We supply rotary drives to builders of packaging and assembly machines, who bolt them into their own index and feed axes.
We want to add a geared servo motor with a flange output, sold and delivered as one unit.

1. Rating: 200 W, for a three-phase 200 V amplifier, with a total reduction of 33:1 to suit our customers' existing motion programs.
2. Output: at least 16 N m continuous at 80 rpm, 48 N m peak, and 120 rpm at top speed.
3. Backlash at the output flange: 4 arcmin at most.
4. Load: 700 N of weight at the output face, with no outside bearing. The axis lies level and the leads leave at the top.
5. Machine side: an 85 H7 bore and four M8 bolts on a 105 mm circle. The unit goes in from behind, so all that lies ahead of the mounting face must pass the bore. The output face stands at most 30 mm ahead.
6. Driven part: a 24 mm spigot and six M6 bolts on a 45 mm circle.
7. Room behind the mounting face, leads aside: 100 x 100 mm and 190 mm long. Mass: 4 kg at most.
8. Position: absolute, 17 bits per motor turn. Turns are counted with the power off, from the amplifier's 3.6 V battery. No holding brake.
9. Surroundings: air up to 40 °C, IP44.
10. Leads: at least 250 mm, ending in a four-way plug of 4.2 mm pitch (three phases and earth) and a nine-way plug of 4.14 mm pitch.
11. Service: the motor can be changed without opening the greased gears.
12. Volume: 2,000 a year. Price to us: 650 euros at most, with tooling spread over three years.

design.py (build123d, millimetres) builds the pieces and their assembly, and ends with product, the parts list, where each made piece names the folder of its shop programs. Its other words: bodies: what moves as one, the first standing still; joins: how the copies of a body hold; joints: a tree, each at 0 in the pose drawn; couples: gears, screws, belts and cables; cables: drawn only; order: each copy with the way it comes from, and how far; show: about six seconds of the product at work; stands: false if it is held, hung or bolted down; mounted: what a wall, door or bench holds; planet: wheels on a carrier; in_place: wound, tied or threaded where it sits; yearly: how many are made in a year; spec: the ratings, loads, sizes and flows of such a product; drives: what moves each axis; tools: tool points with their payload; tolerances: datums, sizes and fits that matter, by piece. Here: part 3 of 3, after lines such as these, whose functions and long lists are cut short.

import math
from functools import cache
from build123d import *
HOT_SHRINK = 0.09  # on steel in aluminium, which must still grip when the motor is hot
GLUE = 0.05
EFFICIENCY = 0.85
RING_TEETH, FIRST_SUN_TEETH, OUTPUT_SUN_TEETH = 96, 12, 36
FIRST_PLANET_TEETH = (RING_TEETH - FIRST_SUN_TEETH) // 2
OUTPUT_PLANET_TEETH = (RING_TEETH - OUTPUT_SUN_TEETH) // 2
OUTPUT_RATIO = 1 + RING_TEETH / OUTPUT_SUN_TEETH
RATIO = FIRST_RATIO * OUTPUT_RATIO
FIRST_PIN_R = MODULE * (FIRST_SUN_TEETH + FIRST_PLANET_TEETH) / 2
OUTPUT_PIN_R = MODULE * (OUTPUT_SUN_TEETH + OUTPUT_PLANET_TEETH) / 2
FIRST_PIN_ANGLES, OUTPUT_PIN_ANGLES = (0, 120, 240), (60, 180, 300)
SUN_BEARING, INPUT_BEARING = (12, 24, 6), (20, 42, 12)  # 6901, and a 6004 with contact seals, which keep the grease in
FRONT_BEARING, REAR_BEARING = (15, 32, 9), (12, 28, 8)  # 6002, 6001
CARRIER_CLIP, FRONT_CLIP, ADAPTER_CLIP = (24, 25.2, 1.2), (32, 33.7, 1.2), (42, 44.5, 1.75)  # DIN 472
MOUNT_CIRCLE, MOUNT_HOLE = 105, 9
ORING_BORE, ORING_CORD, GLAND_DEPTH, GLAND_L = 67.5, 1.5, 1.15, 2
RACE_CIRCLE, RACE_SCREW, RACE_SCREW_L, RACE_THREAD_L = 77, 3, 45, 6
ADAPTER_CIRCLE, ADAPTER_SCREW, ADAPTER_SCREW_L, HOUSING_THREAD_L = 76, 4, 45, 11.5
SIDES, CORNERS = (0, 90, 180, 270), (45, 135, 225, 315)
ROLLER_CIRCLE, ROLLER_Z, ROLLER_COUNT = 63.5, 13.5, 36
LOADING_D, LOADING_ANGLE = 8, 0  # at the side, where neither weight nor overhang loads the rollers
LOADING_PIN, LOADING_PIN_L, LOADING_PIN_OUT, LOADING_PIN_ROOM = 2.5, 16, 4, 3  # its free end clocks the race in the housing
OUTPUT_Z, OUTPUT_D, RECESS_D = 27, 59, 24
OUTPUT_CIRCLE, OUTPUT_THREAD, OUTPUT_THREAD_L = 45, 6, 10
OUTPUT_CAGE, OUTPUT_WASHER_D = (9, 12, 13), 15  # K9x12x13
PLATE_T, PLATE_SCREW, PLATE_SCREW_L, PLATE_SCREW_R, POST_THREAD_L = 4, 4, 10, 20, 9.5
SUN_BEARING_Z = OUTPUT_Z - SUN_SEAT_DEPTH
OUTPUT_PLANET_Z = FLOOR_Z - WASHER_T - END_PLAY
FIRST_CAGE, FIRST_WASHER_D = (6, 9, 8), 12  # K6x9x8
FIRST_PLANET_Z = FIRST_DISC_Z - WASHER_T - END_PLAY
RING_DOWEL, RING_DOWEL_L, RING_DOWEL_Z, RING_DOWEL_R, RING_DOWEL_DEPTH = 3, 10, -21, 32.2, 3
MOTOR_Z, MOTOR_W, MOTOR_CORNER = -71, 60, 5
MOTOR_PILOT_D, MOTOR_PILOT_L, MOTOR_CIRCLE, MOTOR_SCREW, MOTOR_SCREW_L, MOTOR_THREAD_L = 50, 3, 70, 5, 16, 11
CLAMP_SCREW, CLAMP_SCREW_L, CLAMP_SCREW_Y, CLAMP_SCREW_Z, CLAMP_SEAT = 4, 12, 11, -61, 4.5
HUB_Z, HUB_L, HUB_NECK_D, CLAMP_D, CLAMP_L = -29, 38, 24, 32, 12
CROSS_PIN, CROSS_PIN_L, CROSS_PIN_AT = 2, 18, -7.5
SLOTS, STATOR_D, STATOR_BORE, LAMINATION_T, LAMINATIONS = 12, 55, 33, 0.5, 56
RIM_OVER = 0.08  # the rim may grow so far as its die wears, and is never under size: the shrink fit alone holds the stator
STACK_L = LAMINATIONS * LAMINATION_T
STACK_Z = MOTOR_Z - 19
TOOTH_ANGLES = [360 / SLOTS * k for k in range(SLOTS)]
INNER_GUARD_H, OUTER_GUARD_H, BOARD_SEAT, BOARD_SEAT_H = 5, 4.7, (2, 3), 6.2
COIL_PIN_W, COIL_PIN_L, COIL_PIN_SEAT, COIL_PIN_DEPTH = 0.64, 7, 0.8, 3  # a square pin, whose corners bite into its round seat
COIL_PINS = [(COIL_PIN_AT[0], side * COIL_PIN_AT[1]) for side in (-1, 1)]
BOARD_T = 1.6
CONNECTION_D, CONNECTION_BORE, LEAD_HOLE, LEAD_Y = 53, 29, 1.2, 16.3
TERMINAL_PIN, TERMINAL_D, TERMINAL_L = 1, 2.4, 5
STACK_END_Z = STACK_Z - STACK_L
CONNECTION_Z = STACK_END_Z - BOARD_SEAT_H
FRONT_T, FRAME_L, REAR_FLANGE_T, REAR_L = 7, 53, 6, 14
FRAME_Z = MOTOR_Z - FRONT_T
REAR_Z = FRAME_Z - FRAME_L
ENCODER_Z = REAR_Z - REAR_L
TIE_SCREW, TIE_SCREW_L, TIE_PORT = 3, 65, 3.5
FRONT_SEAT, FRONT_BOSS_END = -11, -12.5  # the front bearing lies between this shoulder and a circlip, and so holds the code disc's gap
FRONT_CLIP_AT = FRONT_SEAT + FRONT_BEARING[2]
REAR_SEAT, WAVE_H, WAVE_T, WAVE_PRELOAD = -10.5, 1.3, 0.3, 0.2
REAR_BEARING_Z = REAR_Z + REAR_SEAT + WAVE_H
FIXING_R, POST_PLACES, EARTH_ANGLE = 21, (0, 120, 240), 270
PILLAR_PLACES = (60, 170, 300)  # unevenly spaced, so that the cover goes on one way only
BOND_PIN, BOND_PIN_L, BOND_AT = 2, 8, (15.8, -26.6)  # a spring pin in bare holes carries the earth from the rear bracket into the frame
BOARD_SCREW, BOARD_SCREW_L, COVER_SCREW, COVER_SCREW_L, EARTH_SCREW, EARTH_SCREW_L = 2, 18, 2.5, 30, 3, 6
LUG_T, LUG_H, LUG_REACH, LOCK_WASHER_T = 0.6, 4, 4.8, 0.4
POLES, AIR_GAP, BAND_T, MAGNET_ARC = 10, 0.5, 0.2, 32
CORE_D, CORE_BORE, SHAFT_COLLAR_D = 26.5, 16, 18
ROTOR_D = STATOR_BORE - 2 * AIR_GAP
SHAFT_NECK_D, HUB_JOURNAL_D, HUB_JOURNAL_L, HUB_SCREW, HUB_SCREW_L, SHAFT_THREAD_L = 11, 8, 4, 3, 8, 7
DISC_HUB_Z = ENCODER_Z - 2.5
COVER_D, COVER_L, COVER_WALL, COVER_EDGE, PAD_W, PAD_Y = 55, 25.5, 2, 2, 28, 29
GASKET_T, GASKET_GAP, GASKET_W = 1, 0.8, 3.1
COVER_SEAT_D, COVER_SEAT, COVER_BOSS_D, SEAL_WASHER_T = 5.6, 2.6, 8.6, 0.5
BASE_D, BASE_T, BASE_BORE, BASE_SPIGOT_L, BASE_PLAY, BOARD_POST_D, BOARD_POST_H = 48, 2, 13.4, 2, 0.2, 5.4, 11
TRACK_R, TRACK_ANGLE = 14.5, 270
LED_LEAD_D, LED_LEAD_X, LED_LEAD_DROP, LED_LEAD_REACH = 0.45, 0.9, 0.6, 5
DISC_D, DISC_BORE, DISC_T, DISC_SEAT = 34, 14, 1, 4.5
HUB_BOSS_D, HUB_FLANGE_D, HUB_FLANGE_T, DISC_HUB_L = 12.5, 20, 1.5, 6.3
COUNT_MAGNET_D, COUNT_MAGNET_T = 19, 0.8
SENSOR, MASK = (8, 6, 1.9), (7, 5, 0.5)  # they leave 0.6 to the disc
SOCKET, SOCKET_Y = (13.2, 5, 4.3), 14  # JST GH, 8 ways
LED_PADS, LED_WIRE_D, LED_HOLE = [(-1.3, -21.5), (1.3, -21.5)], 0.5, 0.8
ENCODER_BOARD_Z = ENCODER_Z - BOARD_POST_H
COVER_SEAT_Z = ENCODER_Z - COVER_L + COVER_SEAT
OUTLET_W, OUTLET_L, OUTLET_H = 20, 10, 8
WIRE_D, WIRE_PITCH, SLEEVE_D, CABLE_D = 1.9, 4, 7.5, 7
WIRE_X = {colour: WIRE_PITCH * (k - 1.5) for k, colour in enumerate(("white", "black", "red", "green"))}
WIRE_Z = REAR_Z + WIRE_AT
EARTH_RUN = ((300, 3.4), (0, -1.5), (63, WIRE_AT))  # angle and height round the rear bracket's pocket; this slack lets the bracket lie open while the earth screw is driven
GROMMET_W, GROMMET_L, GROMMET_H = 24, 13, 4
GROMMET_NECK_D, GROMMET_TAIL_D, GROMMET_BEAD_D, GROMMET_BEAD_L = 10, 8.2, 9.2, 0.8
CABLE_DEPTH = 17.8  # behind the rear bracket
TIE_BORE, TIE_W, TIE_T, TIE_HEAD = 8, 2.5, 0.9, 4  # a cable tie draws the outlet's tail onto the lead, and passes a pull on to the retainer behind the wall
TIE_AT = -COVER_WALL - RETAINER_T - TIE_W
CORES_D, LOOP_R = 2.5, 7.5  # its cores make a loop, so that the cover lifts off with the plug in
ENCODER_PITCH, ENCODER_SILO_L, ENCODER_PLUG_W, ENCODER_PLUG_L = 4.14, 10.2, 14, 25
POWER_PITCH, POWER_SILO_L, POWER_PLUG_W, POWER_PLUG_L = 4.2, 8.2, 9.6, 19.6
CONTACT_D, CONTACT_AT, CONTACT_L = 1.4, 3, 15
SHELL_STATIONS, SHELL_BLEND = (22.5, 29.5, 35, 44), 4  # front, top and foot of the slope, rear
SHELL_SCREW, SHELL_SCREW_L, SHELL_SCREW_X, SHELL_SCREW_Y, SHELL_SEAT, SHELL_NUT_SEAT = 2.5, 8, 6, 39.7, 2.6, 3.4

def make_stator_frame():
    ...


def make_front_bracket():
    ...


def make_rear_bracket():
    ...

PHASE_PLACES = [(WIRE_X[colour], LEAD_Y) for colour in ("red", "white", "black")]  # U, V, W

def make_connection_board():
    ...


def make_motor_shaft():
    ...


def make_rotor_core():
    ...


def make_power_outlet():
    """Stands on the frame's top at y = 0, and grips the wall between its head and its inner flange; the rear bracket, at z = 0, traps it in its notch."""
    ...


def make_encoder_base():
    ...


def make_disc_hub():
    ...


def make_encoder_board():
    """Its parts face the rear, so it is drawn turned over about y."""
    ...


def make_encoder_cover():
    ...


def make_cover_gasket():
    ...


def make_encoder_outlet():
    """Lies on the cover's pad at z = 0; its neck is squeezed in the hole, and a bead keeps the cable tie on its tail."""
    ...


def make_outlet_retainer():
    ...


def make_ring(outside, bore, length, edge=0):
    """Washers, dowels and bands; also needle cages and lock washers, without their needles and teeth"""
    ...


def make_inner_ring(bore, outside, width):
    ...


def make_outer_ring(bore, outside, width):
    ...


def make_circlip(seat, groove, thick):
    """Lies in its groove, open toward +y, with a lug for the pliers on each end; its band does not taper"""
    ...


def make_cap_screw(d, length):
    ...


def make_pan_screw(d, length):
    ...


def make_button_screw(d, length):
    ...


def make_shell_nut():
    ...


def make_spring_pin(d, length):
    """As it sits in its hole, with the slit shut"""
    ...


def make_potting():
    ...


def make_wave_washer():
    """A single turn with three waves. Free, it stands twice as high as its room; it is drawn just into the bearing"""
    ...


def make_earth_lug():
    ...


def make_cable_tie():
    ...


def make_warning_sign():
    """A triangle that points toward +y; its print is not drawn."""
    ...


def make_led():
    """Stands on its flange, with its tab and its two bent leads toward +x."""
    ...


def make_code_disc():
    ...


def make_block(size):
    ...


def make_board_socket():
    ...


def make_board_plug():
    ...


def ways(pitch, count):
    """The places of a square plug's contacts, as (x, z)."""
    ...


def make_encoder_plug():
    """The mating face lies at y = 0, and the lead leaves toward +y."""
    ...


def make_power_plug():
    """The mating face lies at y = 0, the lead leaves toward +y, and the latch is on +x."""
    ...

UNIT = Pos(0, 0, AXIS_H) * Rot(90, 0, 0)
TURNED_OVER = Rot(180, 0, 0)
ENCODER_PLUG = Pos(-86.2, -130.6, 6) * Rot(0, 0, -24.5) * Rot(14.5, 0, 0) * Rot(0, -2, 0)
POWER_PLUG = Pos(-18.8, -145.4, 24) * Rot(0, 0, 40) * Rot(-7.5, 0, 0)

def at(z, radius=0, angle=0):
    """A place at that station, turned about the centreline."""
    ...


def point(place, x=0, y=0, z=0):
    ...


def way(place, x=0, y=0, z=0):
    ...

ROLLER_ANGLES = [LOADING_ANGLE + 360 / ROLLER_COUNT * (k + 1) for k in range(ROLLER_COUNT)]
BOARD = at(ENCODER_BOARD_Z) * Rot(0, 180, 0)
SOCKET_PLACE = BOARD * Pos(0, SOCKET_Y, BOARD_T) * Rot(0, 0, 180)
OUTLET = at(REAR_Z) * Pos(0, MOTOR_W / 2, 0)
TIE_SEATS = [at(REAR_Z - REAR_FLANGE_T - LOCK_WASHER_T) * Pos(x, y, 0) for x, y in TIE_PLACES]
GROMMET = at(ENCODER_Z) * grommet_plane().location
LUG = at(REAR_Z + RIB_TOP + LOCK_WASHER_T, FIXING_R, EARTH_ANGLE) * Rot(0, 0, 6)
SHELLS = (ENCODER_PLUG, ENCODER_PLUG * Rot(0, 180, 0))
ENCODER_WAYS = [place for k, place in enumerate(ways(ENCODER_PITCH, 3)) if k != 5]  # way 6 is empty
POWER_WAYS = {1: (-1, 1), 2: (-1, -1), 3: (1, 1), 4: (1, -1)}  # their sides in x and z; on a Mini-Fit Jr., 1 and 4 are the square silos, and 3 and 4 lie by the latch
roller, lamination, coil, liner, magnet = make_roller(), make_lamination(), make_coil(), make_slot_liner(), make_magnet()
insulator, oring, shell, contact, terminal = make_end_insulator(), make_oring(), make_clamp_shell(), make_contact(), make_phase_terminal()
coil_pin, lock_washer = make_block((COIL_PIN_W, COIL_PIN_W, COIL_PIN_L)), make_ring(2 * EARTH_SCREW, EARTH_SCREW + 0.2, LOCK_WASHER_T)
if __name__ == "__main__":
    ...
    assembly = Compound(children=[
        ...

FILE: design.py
        at(HUB_Z + CROSS_PIN_AT, -CROSS_PIN_L / 2) * Rot(0, 90, 0) * make_spring_pin(CROSS_PIN, CROSS_PIN_L),  # Cross pin-1
        at(MOTOR_Z) * make_front_bracket(),  # Front bracket-1
        *[at(FRAME_Z, MOTOR_CIRCLE / 2, a) * TURNED_OVER * make_cap_screw(MOTOR_SCREW, MOTOR_SCREW_L) for a in CORNERS],  # Motor screw
        at(FRAME_Z) * make_stator_frame(),  # Stator frame-1
        *[at(FRAME_Z - FRAME_L / 2) * Pos(side * MOTOR_W / 2, 0, 0) * Rot(0, 90 * side, 0) * make_warning_sign() for side in (1, -1)],  # Warning sign
        *[at(STACK_Z - LAMINATION_T * (k + 1)) * lamination for k in range(LAMINATIONS)],  # Lamination
        *[at(STACK_Z - STACK_L / 2, 0, a) * liner for a in TOOTH_ANGLES],  # Slot liner
        *[at(z, 0, a) * way_up * insulator for z, way_up in ((STACK_Z, Rot()), (STACK_END_Z, TURNED_OVER)) for a in TOOTH_ANGLES],  # End insulator
        *[at(STACK_END_Z - OUTER_GUARD_H + COIL_PIN_DEPTH - COIL_PIN_L, 0, a) * Pos(x, y, 0) * coil_pin for a in TOOTH_ANGLES for x, y in COIL_PINS],  # Coil pin
        *[at(STACK_Z - STACK_L / 2, 0, a) * coil for a in TOOTH_ANGLES],  # Coil
        at(CONNECTION_Z - BOARD_T) * make_connection_board(),  # Connection board-1
        *[at(CONNECTION_Z - BOARD_T) * Pos(x, y, 0) * terminal for x, y in PHASE_PLACES],  # Phase terminal
        OUTLET * make_power_outlet(),  # Power outlet-1
        OUTLET * make_potting(),  # Potting-1
        at(REAR_Z - BOND_PIN_L / 2) * Pos(*BOND_AT, 0) * make_spring_pin(BOND_PIN, BOND_PIN_L),  # Bonding pin-1
        at(MOTOR_Z) * make_motor_shaft(),  # Motor shaft-1
        at(STACK_Z) * make_rotor_core(),  # Rotor core-1
        *[at(STACK_END_Z, 0, 360 / POLES * k) * magnet for k in range(POLES)],  # Magnet
        at(STACK_END_Z) * make_ring(ROTOR_D, ROTOR_D - 2 * BAND_T, STACK_L),  # Rotor band-1
        at(MOTOR_Z + FRONT_SEAT) * make_outer_ring(*FRONT_BEARING),  # Front bearing outer ring-1
        at(MOTOR_Z + FRONT_SEAT) * make_inner_ring(*FRONT_BEARING),  # Front bearing inner ring-1
        at(MOTOR_Z + FRONT_CLIP_AT) * make_circlip(*FRONT_CLIP),  # Front circlip-1
        at(REAR_BEARING_Z) * make_outer_ring(*REAR_BEARING),  # Rear bearing outer ring-1
        at(REAR_BEARING_Z) * make_inner_ring(*REAR_BEARING),  # Rear bearing inner ring-1
        at(REAR_BEARING_Z - WAVE_H / 2) * make_wave_washer(),  # Wave washer-1
        at(REAR_Z) * make_rear_bracket(),  # Rear bracket-1
        *[seat * TURNED_OVER * make_cap_screw(TIE_SCREW, TIE_SCREW_L) for seat in TIE_SEATS],  # Tie screw
        *[seat * lock_washer for seat in (LUG * Pos(0, 0, -LOCK_WASHER_T), *TIE_SEATS)],  # Lock washer
        LUG * make_earth_lug(),  # Earth lug-1
        LUG * Pos(0, 0, LUG_T) * make_pan_screw(EARTH_SCREW, EARTH_SCREW_L),  # Earth screw-1
        at(ENCODER_Z) * make_encoder_base(),  # Encoder base-1
        at(ENCODER_Z - BASE_T, TRACK_R, TRACK_ANGLE) * TURNED_OVER * make_led(),  # Encoder LED-1
        at(DISC_HUB_Z) * make_disc_hub(),  # Disc hub-1
        at(DISC_HUB_Z - DISC_SEAT - DISC_T) * make_code_disc(),  # Code disc-1
        at(DISC_HUB_Z - DISC_SEAT - DISC_T - GLUE - COUNT_MAGNET_T) * make_ring(COUNT_MAGNET_D, DISC_BORE, COUNT_MAGNET_T),  # Count magnet-1
        at(DISC_HUB_Z - DISC_HUB_L) * TURNED_OVER * make_button_screw(HUB_SCREW, HUB_SCREW_L),  # Hub screw-1
        BOARD * make_encoder_board(),  # Encoder board-1
        at(ENCODER_BOARD_Z, TRACK_R, TRACK_ANGLE) * Rot(0, 0, 90) * make_block(SENSOR),  # Photodiode array-1
        at(ENCODER_BOARD_Z + SENSOR[2], TRACK_R, TRACK_ANGLE) * Rot(0, 0, 90) * make_block(MASK),  # Mask-1
        SOCKET_PLACE * make_board_socket(),  # Board socket-1
        SOCKET_PLACE * make_board_plug(),  # Board plug-1
        *[at(ENCODER_BOARD_Z - BOARD_T, FIXING_R, a) * TURNED_OVER * make_pan_screw(BOARD_SCREW, BOARD_SCREW_L) for a in POST_PLACES],  # Board screw
        at(ENCODER_Z - GASKET_GAP / 2 - GASKET_T / 2) * make_cover_gasket(),  # Cover gasket-1
        at(ENCODER_Z) * make_encoder_cover(),  # Encoder cover-1
        *[at(COVER_SEAT_Z - SEAL_WASHER_T, FIXING_R, a) * make_ring(2 * COVER_SCREW, COVER_SCREW, SEAL_WASHER_T) for a in PILLAR_PLACES],  # Sealing washer
        *[at(COVER_SEAT_Z - SEAL_WASHER_T, FIXING_R, a) * TURNED_OVER * make_pan_screw(COVER_SCREW, COVER_SCREW_L) for a in PILLAR_PLACES],  # Cover screw
        GROMMET * make_encoder_outlet(),  # Encoder outlet-1
        GROMMET * Pos(0, 0, TIE_AT + TIE_W) * make_outlet_retainer(),  # Outlet retainer-1
        GROMMET * Pos(0, 0, TIE_AT) * make_cable_tie(),  # Cable tie-1
        ENCODER_PLUG * make_encoder_plug(),  # Encoder plug-1
        *[ENCODER_PLUG * Pos(x, 0, z) * contact for x, z in ENCODER_WAYS],  # Encoder contact
        *[place * shell for place in SHELLS],  # Clamp shell
        *[place * Pos(SHELL_SCREW_X, SHELL_SCREW_Y, SHELL_SEAT) * make_pan_screw(SHELL_SCREW, SHELL_SCREW_L) for place in SHELLS],  # Shell screw
        *[place * Pos(-SHELL_SCREW_X, SHELL_SCREW_Y, SHELL_NUT_SEAT) * make_shell_nut() for place in SHELLS],  # Shell nut
        POWER_PLUG * make_power_plug(),  # Power plug-1
        *[POWER_PLUG * Pos(x, 0, z) * contact for x, z in ways(POWER_PITCH, 2)],  # Power contact
    ])

FRONT, REAR, UP, DOWN = [0, -1, 0], [0, 1, 0], [0, 0, 1], [0, 0, -1]
CENTRE = point(UNIT)


def copies(name, count, first=1):
    return [f"{name}-{k}" for k in range(first, first + count)]


def made(folder, material, finish):
    return {"folder": folder, "material": material, "finish": finish}


def bought(name, material, finish, **more):
    return {"bought": name, "material": material, "finish": finish, **more}


def put(names, source, travel, **more):
    return {"put": [names] if isinstance(names, str) else names, "from": source, "travel": travel, **more}


def group(name, *steps):
    return {"group": name, "steps": list(steps)}


def first(name):
    return {"put": [name]}


def lead(d, finish, *through):
    return {"d": d, "finish": finish, "through": [["frame", *stop] for stop in through]}


def course(*points):
    """Each inner point of a lead, heading from the point before it to the one after."""
    return [(list(p), [round(v, 3) for v in (Vector(b) - Vector(a)).normalized()]) for a, p, b in zip(points, points[1:], points[2:])]


SLEEVE_MOUTH, SLEEVE_WAY = (-5, 124, 102), [-0.4, -0.76, 0.5]
SLEEVE = [(list(SLEEVE_MOUTH), SLEEVE_WAY),
          *course(SLEEVE_MOUTH, (-15, 104, 107), (-26, 87, 104), (-36.5, 66, 94), (-46.5, 43, 79), (-56, 22, 62), (-63, 3, 42), (-68, -14, 23), (-69, -34, 9), (-65, -60, 6),
                  (-56, -87, 10), (-47, -108, 15.5), point(POWER_PLUG, y=POWER_PLUG_L + 5)),
          (point(POWER_PLUG, y=POWER_PLUG_L + 5), way(POWER_PLUG, y=-1)), (point(POWER_PLUG, y=POWER_PLUG_L + 0.2), way(POWER_PLUG, y=-1))]
CABLE_Z = ENCODER_Z - CABLE_DEPTH
CABLE_END = (point(GROMMET, z=TIE_AT - 1), way(GROMMET, z=1))
ENCODER_CORES = [(point(SOCKET_PLACE, 0, SOCKET[1] / 2 + 1.8, SOCKET[2] / 2), DOWN), (point(UNIT, 0, -2, CABLE_Z), DOWN), (point(UNIT, -LOOP_R, -2 - LOOP_R, CABLE_Z), [-1, 0, 0]),
                 (point(UNIT, -2 * LOOP_R, -2, CABLE_Z), UP), (point(UNIT, -LOOP_R, 11, CABLE_Z - 3), [0.7, 0, 0.7]), CABLE_END]
ENCODER_CABLE = [CABLE_END, (point(GROMMET, z=GROMMET_H + 2), way(GROMMET, z=1)),
                 *course((0, 166, 95), (-12, 143, 105), (-24, 124, 103), (-34, 102, 93.5), (-43.5, 74, 77), (-49.5, 45, 58), (-53, 10, 40), (-58, -27, 27), (-61, -56, 23), (-64, -78, 21)),
                 (point(ENCODER_PLUG, y=SHELL_STATIONS[3] + 1), way(ENCODER_PLUG, y=-1)), (point(ENCODER_PLUG, y=ENCODER_PLUG_L + 0.5), way(ENCODER_PLUG, y=-1))]
EARTH_START = [(point(LUG, 0, LUG_REACH, LUG_H), FRONT), *[(point(at(REAR_Z + z, FIXING_R, a)), way(at(0, 0, a), y=1)) for a, z in EARTH_RUN]]


def power_wire(colour, finish, start, number):
    """From its terminal through the outlet, and on inside the sleeve to the contact of that number."""
    x, spread = WIRE_X[colour], WIRE_D * 0.6
    across, up = POWER_WAYS[number]
    inside = []
    for place, heading in SLEEVE[:-1]:
        beside = Vector(heading).cross(Vector(UP)).normalized() * -across + Vector(heading).cross(Vector(UP)).cross(Vector(heading)).normalized() * up
        inside.append(([round(v, 2) for v in Vector(place) + beside * spread], heading))
    return lead(WIRE_D, finish, *start, (point(UNIT, x, STATOR_D / 2 - 3, WIRE_Z), UP), (point(UNIT, x, MOTOR_W / 2 + OUTLET_H + 1, WIRE_Z), UP), *inside,
                *[(point(POWER_PLUG, across * apart, y, up * apart), way(POWER_PLUG, y=-1)) for y, apart in ((POWER_PLUG_L, POWER_PITCH / 2 - 0.3), (CONTACT_L, POWER_PITCH / 2))])


def phase_start(colour):
    return [(point(UNIT, WIRE_X[colour], LEAD_Y + TERMINAL_L, WIRE_Z), UP)]


OUTPUT_PLANETS, FIRST_PLANETS, RING_DOWELS = copies("Output planet", 3), copies("First planet", 3), copies("Ring dowel", len(CORNERS))
LAMINATION_COPIES, COILS, MAGNETS, ROLLERS = copies("Lamination", LAMINATIONS), copies("Coil", SLOTS), copies("Magnet", POLES), copies("Roller", ROLLER_COUNT)
FRONT_INSULATORS, REAR_INSULATORS = copies("End insulator", SLOTS), copies("End insulator", SLOTS, SLOTS + 1)
COIL_PIN_COPIES, TERMINALS = copies("Coil pin", 2 * SLOTS), copies("Phase terminal", len(PHASE_PLACES))
READ_HEAD = "photodiode array for absolute encoders, 3.3 V, with its reticle aligned by its maker"
MOTOR_TORQUE, MOTOR_PEAK, MOTOR_RPM = 0.64, 1.9, 4500  # N m, N m, top speed

product = {
    "name": "Geared AC servo motor, 200 W, 33:1, flange output",
    "yearly": 2000,
    "pieces": {
        "Housing": made("housing", "aluminium A356", "aluminium"),
        "Outer race": made("outer_race", "bearing steel 100Cr6", "blackened steel"),
        "Loading plug": made("loading_plug", "bearing steel 100Cr6", "blackened steel"),
        "Output carrier": made("output_carrier", "bearing steel 100Cr6", "blackened steel"),
        "Output pin": made("output_pin", "bearing steel 100Cr6", "blackened steel"),
        "Output planet": made("output_planet", "case-hardening steel 16MnCr5", "steel"),
        "Carrier plate": made("carrier_plate", "steel C45", "steel"),
        "Output sun": made("output_sun", "case-hardening steel 16MnCr5", "steel"),
        "First carrier": made("first_carrier", "alloy steel 42CrMo4", "steel"),
        "First pin": made("first_pin", "case-hardening steel 16MnCr5", "steel"),
        "First planet": made("first_planet", "case-hardening steel 16MnCr5", "steel"),
        "First sun": made("first_sun", "case-hardening steel 16MnCr5", "steel"),
        "Ring gear": made("ring_gear", "alloy steel 42CrMo4", "steel"),
        "Adapter": made("adapter", "aluminium 6061-T6", "aluminium"),
        "Input hub": made("input_hub", "steel C45", "steel"),
        "Front bracket": made("front_bracket", "aluminium A380", "aluminium"),
        "Stator frame": made("stator_frame", "aluminium 6063-T6", "black anodised aluminium"),
        "Rear bracket": made("rear_bracket", "aluminium A380", "black paint"),
        "Lamination": made("lamination", "electrical steel M400-50A", "steel"),
        "End insulator": made("end_insulator", "PBT-GF30 V0", "#e8e2d0 plastic"),
        "Connection board": made("connection_board", "FR4", "green plastic"),
        "Motor shaft": made("motor_shaft", "steel C45", "steel"),
        "Rotor core": made("rotor_core", "steel C45", "steel"),
        "Power outlet": made("power_outlet", "PBT-GF30 V0", "black plastic"),
        "Encoder base": made("encoder_base", "PPS-GF40", "black plastic"),
        "Disc hub": made("disc_hub", "aluminium 6061-T6", "aluminium"),
        "Encoder board": made("encoder_board", "FR4", "green plastic"),
        "Cover gasket": made("cover_gasket", "rubber NBR", "black rubber"),
        "Encoder cover": made("encoder_cover", "PBT-GF30 V0", "black plastic"),
        "Encoder outlet": made("encoder_outlet", "rubber NBR", "black rubber"),
        "Outlet retainer": made("outlet_retainer", "stainless steel 304", "steel"),
        "Roller": bought("cylindrical roller 5.5 x 5.3, graded in steps of 0.002", "bearing steel 100Cr6", "steel"),
        "Plug pin": {"bought": f"ISO2338 {LOADING_PIN}x{LOADING_PIN_L}"},
        "Ring dowel": {"bought": f"ISO2338 {RING_DOWEL}x{RING_DOWEL_L}"},
        "Cross pin": bought("spring pin ISO 8752 2 x 18", "spring steel", "blackened steel"),
        "Bonding pin": bought("spring pin ISO 8752 2 x 8, stainless", "stainless spring steel 301", "steel"),
        "Sun key": bought("parallel key DIN 6885 A 4 x 4 x 8", "steel C45", "steel"),
        "Output seal": bought("rotary shaft lip seal 59 x 69 x 3.5 NBR", "rubber NBR", "black rubber"),
        "End cap": bought("sealing end cap 24 x 4 NBR", "rubber NBR", "black rubber"),
        "Access plug": bought("blanking plug 8 NBR", "rubber NBR", "black rubber"),
        "O-ring": {"bought": f"ORING {ORING_BORE}x{ORING_CORD}", "material": "rubber NBR"},
        "Output washer": bought("hardened thrust washer DIN 988 9 x 15 x 0.5", "spring steel", "steel"),
        "First washer": bought("hardened thrust washer DIN 988 6 x 12 x 0.5", "spring steel", "steel"),
        "Output needle cage": bought("needle roller bearing K9x12x13", "bearing steel 100Cr6", "steel", grams=3),
        "First needle cage": bought("needle roller bearing K6x9x8", "bearing steel 100Cr6", "steel", grams=1),
        **{f"{name} bearing {ring} ring": {"bought": f"BEARING {size}"} for name, size in (("Sun", 6901), ("Input", 6004), ("Front", 6002), ("Rear", 6001)) for ring in ("outer", "inner")},
        "Sun circlip": bought("snap ring WR12, without lugs", "spring steel", "blackened steel", flexible=True),
        "Hub circlip": bought("circlip DIN 471 20 x 1.2", "spring steel", "blackened steel", flexible=True),
        "Carrier circlip": bought("circlip DIN 472 24 x 1.2", "spring steel", "blackened steel", flexible=True),
        "Front circlip": bought("circlip DIN 472 32 x 1.2", "spring steel", "blackened steel", flexible=True),
        "Adapter circlip": bought("circlip DIN 472 42 x 1.75", "spring steel", "blackened steel", flexible=True),
        "Wave washer": bought("wave washer for a 28 mm bearing seat, 60 N", "spring steel", "steel", flexible=True),
        "Race screw": {"bought": f"ISO4762 M{RACE_SCREW}x{RACE_SCREW_L}"},
        "Plate screw": {"bought": f"ISO7380 M{PLATE_SCREW}x{PLATE_SCREW_L}"},
        "Adapter screw": {"bought": f"ISO4762 M{ADAPTER_SCREW}x{ADAPTER_SCREW_L}"},
        "Clamp screw": {"bought": f"ISO4762 M{CLAMP_SCREW}x{CLAMP_SCREW_L}"},
        "Motor screw": {"bought": f"ISO4762 M{MOTOR_SCREW}x{MOTOR_SCREW_L}"},
        "Tie screw": {"bought": f"ISO4762 M{TIE_SCREW}x{TIE_SCREW_L}"},
        "Earth screw": {"bought": f"ISO7045 M{EARTH_SCREW}x{EARTH_SCREW_L}"},
        "Hub screw": {"bought": f"ISO7380 M{HUB_SCREW}x{HUB_SCREW_L}"},
        "Board screw": {"bought": f"ISO7045 M{BOARD_SCREW}x{BOARD_SCREW_L}"},
        "Cover screw": {"bought": f"ISO7045 M{COVER_SCREW}x{COVER_SCREW_L}"},
        "Shell screw": {"bought": f"ISO7045 M{SHELL_SCREW}x{SHELL_SCREW_L}"},
        "Shell nut": {"bought": f"ISO4032 M{SHELL_SCREW}"},
        "Slot liner": bought("aramid slot liner 0.2", "card", "#efe6c8 paper", flexible=True),
        "Coil": bought("enamelled copper wire 0.35, 88 turns", "copper", "copper", grams=6.5),
        "Coil pin": bought("tinned square terminal pin 0.64 x 7", "brass C260", "tin"),
        "Phase terminal": bought("right-angle board-in crimp terminal, 0.75 mm2", "brass C260", "tin"),
        "Potting": bought("epoxy potting resin", "PC", "black plastic"),
        "Magnet": bought("NdFeB arc magnet N38SH, 32 degrees x 28", "steel", "nickel", grams=4.3),
        "Rotor band": bought("glass-fibre banding tape 0.2", "fabric", "#d9cf9a plastic"),
        "Earth lug": bought("angled ring terminal M3, 0.75 mm2", "brass C260", "tin"),
        "Lock washer": bought("toothed lock washer DIN 6797 M3", "spring steel", "zinc steel"),
        "Sealing washer": bought("nylon sealing washer 2.5 x 5 x 0.5", "PA6", "black plastic"),
        "Cable tie": bought("cable tie 2.5 x 100, cut short", "PA6", "#efe9dc plastic"),
        "Warning sign": bought("hot-surface warning sign ISO 7010 W017, 25 mm, self-adhesive polycarbonate film for 120 C", "PC", "#f5c400 plastic"),
        "Encoder LED": bought("infrared LED with collimating lens, TO-46, 20 mA", "glass", "clear"),
        "Code disc": bought("glass code disc 34 x 14 x 1, chrome tracks, 17 bits", "glass", "clear"),
        "Mask": bought(READ_HEAD, "glass", "clear"),
        "Photodiode array": bought(READ_HEAD, "PC", "black plastic"),
        "Count magnet": bought("NdFeB ring magnet 19 x 14 x 0.8, magnetised across its diameter", "steel", "dark grey plastic"),
        "Board socket": bought("socket JST SM08B-GHS-TB, 8 ways", "PA6", "#efe9dc plastic"),
        "Board plug": bought("crimp plug JST GHR-08V-S, 8 ways", "PA6", "#efe9dc plastic"),
        "Encoder plug": bought("plug Mini-Universal MATE-N-LOK 1-172169-9, 9 ways", "PA6", "#1c1a1a plastic"),
        "Clamp shell": bought("cable clamp shell MTI-0002 for a 9-way plug", "PA6", "#1c1a1a plastic"),
        "Encoder contact": bought("crimp contact Mini-Universal MATE-N-LOK", "brass C260", "tin"),
        "Power plug": bought("plug Mini-Fit Jr. 5557-04R, 4 ways, 600 V 9 A", "PA6", "#e9d3ae plastic"),
        "Power contact": bought("crimp contact Mini-Fit Jr. 5556, 9 A", "brass C260", "tin"),
    },
    "bodies": {
        # rollers and needle cages roll at about half the speed of the body that they are listed with
        "frame": ["Housing-1"],
        "output": ["Output carrier-1", "End cap-1", "Carrier plate-1", "Sun bearing outer ring-1", "Carrier circlip-1",
                   *copies("Output pin", 3), *copies("Output washer", 6), *copies("Plate screw", 3), *ROLLERS],
        "first carrier": ["First carrier-1", "Output sun-1", "Sun key-1", "Sun bearing inner ring-1", "Sun circlip-1", *copies("First pin", 3), *copies("First washer", 6)],
        "rotor": ["Motor shaft-1", "Rotor core-1", *MAGNETS, "Rotor band-1", "Front bearing inner ring-1", "Rear bearing inner ring-1", "Input bearing inner ring-1", "Input hub-1",
                  "Hub circlip-1", *copies("Clamp screw", 2), "First sun-1", "Cross pin-1", "Disc hub-1", "Code disc-1", "Count magnet-1", "Hub screw-1"],
        **{f"{stage.lower()} planet {k}": [f"{stage} planet-{k}", f"{stage} needle cage-{k}"] for stage in ("Output", "First") for k in (1, 2, 3)},
    },
    # The screws in the reducer and on the rotor go in with threadlocker, the motor's spigots and outlet with sealant, and the gears with grease; none of these is drawn
    "joins": [
        ["Plug pin-1", "Outer race-1", "press"], ["Output seal-1", "Outer race-1", "press"], ["End cap-1", "Output carrier-1", "press"],
        *[[pin, *seat] for pin in copies("Output pin", 3) for seat in (("Output carrier-1", "press"), ("Carrier plate-1", "glue"))],
        *[[pin, "First carrier-1", "press"] for pin in copies("First pin", 3)],
        *[[dowel, seat, "press"] for dowel in RING_DOWELS for seat in ("Housing-1", "Ring gear-1")],
        ["Output sun-1", "First carrier-1", "press"], ["Access plug-1", "Adapter-1", "press"],
        ["Sun bearing inner ring-1", "Output sun-1", "press"], ["Input bearing inner ring-1", "Input hub-1", "press"],
        ["Front bearing inner ring-1", "Motor shaft-1", "press"], ["Rear bearing inner ring-1", "Motor shaft-1", "press"],
        ["Sun circlip-1", "Output sun-1", "snap"], ["Carrier circlip-1", "Output carrier-1", "snap"], ["Hub circlip-1", "Input hub-1", "snap"], ["Adapter circlip-1", "Adapter-1", "snap"],
        ["Front circlip-1", "Front bracket-1", "snap"],
        ["Loading plug-1", "Outer race-1", "glue"],  # retaining compound seals the loading hole
        ["First sun-1", "Input hub-1", "press"], ["Cross pin-1", "Input hub-1", "press"], ["Input hub-1", "Motor shaft-1", "clamp"],
        ["Rotor core-1", "Motor shaft-1", "press"], *[[name, other, "glue"] for name in MAGNETS for other in ("Rotor core-1", "Rotor band-1")],
        *[[a, b, "weld"] for a, b in zip(LAMINATION_COPIES, LAMINATION_COPIES[1:])],
        *[[name, "Stator frame-1", "press"] for name in LAMINATION_COPIES],  # the stack is shrunk into the warmed frame
        *[[name, end, "tie"] for name, *ends in zip(COILS, FRONT_INSULATORS, REAR_INSULATORS) for end in ends],  # wound on, then varnished
        *[[pin, *other] for k, pin in enumerate(COIL_PIN_COPIES) for other in ((REAR_INSULATORS[k // 2], "press"), (COILS[k // 2], "solder"), ("Connection board-1", "solder"))],
        *[[name, "Connection board-1", "solder"] for name in TERMINALS],
        ["Potting-1", "Power outlet-1", "glue"], ["Bonding pin-1", "Stator frame-1", "press"], ["Bonding pin-1", "Rear bracket-1", "press"],
        ["Encoder LED-1", "Encoder base-1", "glue"],
        *[[name, "Stator frame-1", "glue"] for name in copies("Warning sign", 2)],
        ["Code disc-1", "Disc hub-1", "glue"], ["Count magnet-1", "Code disc-1", "glue"],  # on their faces only, with a film of elastic UV adhesive for 125 C
        ["Photodiode array-1", "Encoder board-1", "solder"], ["Mask-1", "Photodiode array-1", "glue"],
        ["Board socket-1", "Encoder board-1", "solder"], ["Encoder outlet-1", "Encoder cover-1", "press"], ["Cable tie-1", "Encoder outlet-1", "clamp"],
        ["Board plug-1", "Board socket-1", "press"],
        *[[name, "Encoder plug-1", "press"] for name in copies("Encoder contact", len(ENCODER_WAYS))],
        *[[name, "Power plug-1", "press"] for name in copies("Power contact", 4)],
    ],

    "joints": [
        {"name": "output", "type": "hinge", "on": "frame", "moves": "output", "at": point(at(ROLLER_Z)), "axis": FRONT},
        {"name": "first carrier", "type": "hinge", "on": "output", "moves": "first carrier", "at": point(at(SUN_BEARING_Z + SUN_BEARING[2] / 2)), "axis": FRONT},
        {"name": "rotor", "type": "hinge", "on": "frame", "moves": "rotor", "at": point(at(STACK_Z)), "axis": FRONT},
        *[{"name": f"output planet {k}", "type": "hinge", "on": "output", "moves": f"output planet {k}", "at": point(at(OUTPUT_PLANET_Z - OUTPUT_CAGE[2] / 2, OUTPUT_PIN_R, a)), "axis": FRONT}
          for k, a in enumerate(OUTPUT_PIN_ANGLES, 1)],
        *[{"name": f"first planet {k}", "type": "hinge", "on": "first carrier", "moves": f"first planet {k}", "at": point(at(FIRST_PLANET_Z - FIRST_CAGE[2] / 2, FIRST_PIN_R, a)), "axis": FRONT}
          for k, a in enumerate(FIRST_PIN_ANGLES, 1)],
    ],
    "couples": [
        *[{"follows": f"output planet {k}", "drive": "output", "ratio": -RING_TEETH / OUTPUT_PLANET_TEETH, "between": [name, "Ring gear-1"], "planet": True} for k, name in enumerate(OUTPUT_PLANETS, 1)],
        {"follows": "first carrier", "drive": "output", "ratio": OUTPUT_RATIO - 1, "between": ["Output sun-1", "Output planet-1"], "planet": True},
        *[{"follows": f"first planet {k}", "drive": "output", "ratio": -OUTPUT_RATIO * RING_TEETH / FIRST_PLANET_TEETH, "between": [name, "Ring gear-1"], "planet": True} for k, name in enumerate(FIRST_PLANETS, 1)],
        {"follows": "rotor", "drive": "output", "ratio": RATIO, "between": ["First sun-1", "First planet-1"], "planet": True},
    ],
    "drives": [{"joint": "output", "by": ["Coil-1", "Magnet-1"], "rated": round(MOTOR_TORQUE * RATIO * EFFICIENCY, 1), "peak": round(MOTOR_PEAK * RATIO * EFFICIENCY, 1),
                "speed": round(MOTOR_RPM * 6 / RATIO), "brake": False}],
    "tools": [{"on": "Output carrier-1", "at": point(at(OUTPUT_Z)), "payload_kg": 70}],
    # Rails, all from the amplifier in its own cabinet, which holds the fuses and the overload trip, and whose stop circuit cuts the motor's power:
    #   three phases, 200 V PWM, 1.1 A rated and 3.3 A peak: power plug (9 A) 1 U red, 2 V white, 3 W black, 0.75 mm2, to the connection board and the star of twelve coils
    #   protective earth: power plug 4, green-yellow, to its own screw in the rear bracket; on by the bonding pin to frame and core, and by the tie screws to the front bracket and reducer
    #   5 V, 0.15 A: encoder plug 7 and 8, to the encoder board, whose regulators give 3.3 V to the LED, the controller and the line drivers
    #   3.6 V battery, 20 uA: encoder plug 3, to the turn counter; serial pairs on 1, 2 and 4, 5; shield on 9. There is no brake and no fan.
    "cables": [
        lead(SLEEVE_D, "#141212 plastic", *SLEEVE),  # a hollow sleeve round the four wires, drawn solid
        power_wire("red", "#b01822 plastic", phase_start("red"), 1),
        power_wire("white", "white plastic", phase_start("white"), 2),
        power_wire("black", "black plastic", phase_start("black"), 3),
        power_wire("green", "#7fa52c plastic", EARTH_START, 4),
        lead(CABLE_D, "black rubber", *ENCODER_CABLE),
        lead(CORES_D, "#8a8f96 plastic", *ENCODER_CORES),  # eight cores drawn as one bundle, and not fanned out inside the plugs
        *[lead(LED_WIRE_D, "#d9822b plastic", (point(UNIT, math.copysign(LED_LEAD_X, x), -TRACK_R - LED_LEAD_REACH, ENCODER_Z - BASE_T + LED_LEAD_DROP), DOWN), (point(UNIT, x, y, ENCODER_BOARD_Z), REAR)) for x, y in LED_PADS],
    ],
    "order": [
        group("output unit",
              first("Output carrier-1"),
              put(copies("Output pin", 3), REAR, 45),  # they swell the raceway, so it is gauged for the rollers' grade with the pins in
              put("Outer race-1", FRONT, 40),
              *[put(name, way(at(0, 0, LOADING_ANGLE), x=1), 20, turn={"at": CENTRE, "axis": FRONT, "angle": (LOADING_ANGLE - a + 180) % 360 - 180})
                for name, a in sorted(zip(ROLLERS, ROLLER_ANGLES), key=lambda pair: -abs((LOADING_ANGLE - pair[1] + 180) % 360 - 180))],
              put("Loading plug-1", way(at(0, 0, LOADING_ANGLE), x=1), 15),
              put("Plug pin-1", REAR, 35),
              put(copies("Output washer", 3), REAR, 25),
              put(copies("Output needle cage", 3), REAR, 25),
              put(OUTPUT_PLANETS, REAR, 25),
              put(copies("Output washer", 3, 4), REAR, 10),
              put("Carrier plate-1", REAR, 10),
              put(copies("Plate screw", 3), REAR, 20),
              put(["Sun bearing outer ring-1", "Sun bearing inner ring-1"], FRONT, 25),
              put("Carrier circlip-1", FRONT, 20),
              *[group(f"first planet {k}",
                      first(f"First pin-{k}"),
                      put(f"First washer-{k + 3}", FRONT, 20),
                      put(f"First needle cage-{k}", FRONT, 20),
                      put(f"First planet-{k}", FRONT, 20),
                      put(f"First washer-{k}", FRONT, 10)) for k in (1, 2, 3)],
              group("first stage",
                    first("Output sun-1"),
                    put("Sun key-1", [1, 0, 0], 12),
                    put("First carrier-1", REAR, 15),
                    *[put(f"@first planet {k}", REAR, 20) for k in (1, 2, 3)]),
              put("@first stage", REAR, 35),
              put("Sun circlip-1", FRONT, 20),
              put("End cap-1", FRONT, 15),
              put("Output seal-1", FRONT, 12),
              put("O-ring-1", REAR, 40)),
        first("Housing-1"),
        put("Ring gear-1", REAR, 45),  # two slave pins line up the pilot holes while the other two are reamed; the blind holes keep the chips from the teeth
        *[put(name, way(at(0, 0, a), x=1), 15) for name, a in zip(RING_DOWELS, CORNERS)],
        put("@output unit", FRONT, 45),
        put(copies("Race screw", 8), REAR, 50),
        group("input unit",
              first("Adapter-1"),
              put(["Input bearing outer ring-1", "Input bearing inner ring-1"], FRONT, 35),
              put("Adapter circlip-1", FRONT, 25),
              group("hub",
                    first("Input hub-1"),
                    put("First sun-1", FRONT, 15),
                    put("Cross pin-1", [1, 0, 0], 25),
                    put("Clamp screw-1", [1, 0, 0], 25),  # both stay loose until the motor is on, and are tightened through the access hole
                    put("Clamp screw-2", [-1, 0, 0], 25)),
              put("@hub", REAR, 60),
              put("Hub circlip-1", FRONT, 25),
              put("O-ring-2", FRONT, 30)),
        put("@input unit", REAR, 25),
        put(copies("Adapter screw", 4), REAR, 50),
        group("motor",
              first("Stator frame-1"),
              group("stator",
                    first("Lamination-1"),
                    *[put(name, REAR, 5) for name in LAMINATION_COPIES[1:]],
                    put(FRONT_INSULATORS, FRONT, 10),
                    put(REAR_INSULATORS, REAR, 10),
                    put(COIL_PIN_COPIES, REAR, 10),
                    put(copies("Slot liner", SLOTS), REAR, 45),  # the core is then opened for winding, and the liners are folded over the coils as it closes
                    {"put": COILS, "in_place": "wound"},
                    put("Connection board-1", REAR, 10)),
              put("@stator", REAR, 55),
              group("outlet",
                    first("Power outlet-1"),
                    {"put": ["Potting-1"], "in_place": "poured"}),
              put(["@outlet", *TERMINALS], REAR, 15),  # the terminals are crimped on the potted wires, enter the board as the outlet enters its notch, and are soldered from the rear
              put("Bonding pin-1", REAR, 10),
              group("rear end",
                    first("Rear bracket-1"),
                    put("Lock washer-1", FRONT, 15),  # under the lug, where its teeth bite through the paint
                    put("Earth lug-1", FRONT, 15),
                    put("Earth screw-1", FRONT, 20),
                    put("Wave washer-1", FRONT, 18)),
              put("@rear end", REAR, 15),
              group("rotor",
                    first("Motor shaft-1"),
                    put("Rotor core-1", REAR, 70),
                    *[put(name, way(at(0, 0, 360 / POLES * k + MAGNET_ARC / 2), x=1), 10) for k, name in enumerate(MAGNETS)],
                    {"put": ["Rotor band-1"], "in_place": "wound"},
                    put(["Rear bearing outer ring-1", "Rear bearing inner ring-1"], REAR, 25)),
              put("@rotor", FRONT, 85),
              put("Front bracket-1", FRONT, 50),
              put(copies("Lock washer", 4, 2), REAR, 10),
              put(copies("Tie screw", 4), REAR, 75),
              put(["Front bearing outer ring-1", "Front bearing inner ring-1"], FRONT, 50),
              put("Front circlip-1", FRONT, 40),
              put("Encoder base-1", REAR, 15),
              put("Encoder LED-1", REAR, 15),
              group("disc",
                    first("Disc hub-1"),
                    put("Code disc-1", REAR, 8),  # its tracks are centred on the hub's bore to 0.003 under a microscope, before the glue is cured
                    put("Count magnet-1", REAR, 8)),
              put("@disc", REAR, 15),
              put("Hub screw-1", REAR, 15),
              group("board",
                    first("Encoder board-1"),
                    put(["Photodiode array-1", "Mask-1"], FRONT, 8),
                    put("Board socket-1", REAR, 8)),
              put("@board", REAR, 12),
              put(copies("Board screw", 3), REAR, 25),
              {"put": ["Board plug-1"], "path": [[0, 0, -SOCKET[1]], [0, 20, 0]]},
              put("Cover gasket-1", REAR, 25),
              group("cover",
                    first("Encoder cover-1"),
                    put("Encoder outlet-1", UP, 10),
                    {"put": ["Outlet retainer-1"], "path": [[0, 0, TIE_AT + GROMMET_BEAD_L], [0, -COVER_L, 0]]},
                    {"put": ["Cable tie-1"], "in_place": "tied"}),
              put("@cover", REAR, 30),
              put(copies("Sealing washer", 3), REAR, 5),
              put(copies("Cover screw", 3), REAR, 35),
              put("Warning sign-1", [1, 0, 0], 10),
              put("Warning sign-2", [-1, 0, 0], 10)),
        put("@motor", REAR, 40),
        put(copies("Motor screw", 4), REAR, 100),
        put("Access plug-1", [1, 0, 0], 22),
        # both leads are threaded through their outlets, crimped, potted and soldered before the motor is closed; their plugs are listed last
        group("encoder lead",
              first("Encoder plug-1"),
              put(copies("Encoder contact", len(ENCODER_WAYS)), way(ENCODER_PLUG, y=1), 30),
              *[put(name, way(place, z=1), 15) for name, place in zip(copies("Clamp shell", 2), SHELLS)],
              *[put(name, way(place, z=1), 10) for name, place in zip(copies("Shell nut", 2), SHELLS)],
              *[put(name, way(place, z=1), 15) for name, place in zip(copies("Shell screw", 2), SHELLS)]),
        put("@encoder lead", UP, 30),
        group("power lead",
              first("Power plug-1"),
              put(copies("Power contact", 4), way(POWER_PLUG, y=1), 25)),
        put("@power lead", UP, 30),
    ],
    "tolerances": {
        "Lamination": {"features": [{"at": [0, 0, LAMINATION_T / 2], "d": STATOR_D + HOT_SHRINK, "size": [0, RIM_OVER]}]},  # gauged again on the closed and welded stack
        "Rotor core": {"features": [{"at": [0, 0, -STACK_L / 2], "d": CORE_BORE, "size": "H7"}]},
        "together": [["Housing", "Ring gear"]],  # the four dowel holes are reamed through both with the ring on its seat, and the two stay a pair
    },
    "show": [{"move": {"output": 90}, "seconds": 1.2}, {"move": {"output": 180}, "seconds": 1.2}, {"move": {"output": 360}, "seconds": 1.6}, {"move": {"output": 0}, "seconds": 2}],
    "stands": False,  # it is bolted on by its flange
    "mounted": ["Housing-1"],
    "spec": {"grams": 3400,
             "volts": 200, "watts": 200, "ip": 44,
             "mates": [["Housing-1", f"PCD {MOUNT_CIRCLE}"], ["Output carrier-1", f"PCD {OUTPUT_CIRCLE}"]],
             "loads": [{"joint": "output", "newton_metres": round(MOTOR_PEAK * RATIO, 1)}, {"on": "Output carrier-1", "newtons": 700, "way": [0, 0, -1], "at": point(at(OUTPUT_Z))}]},
}
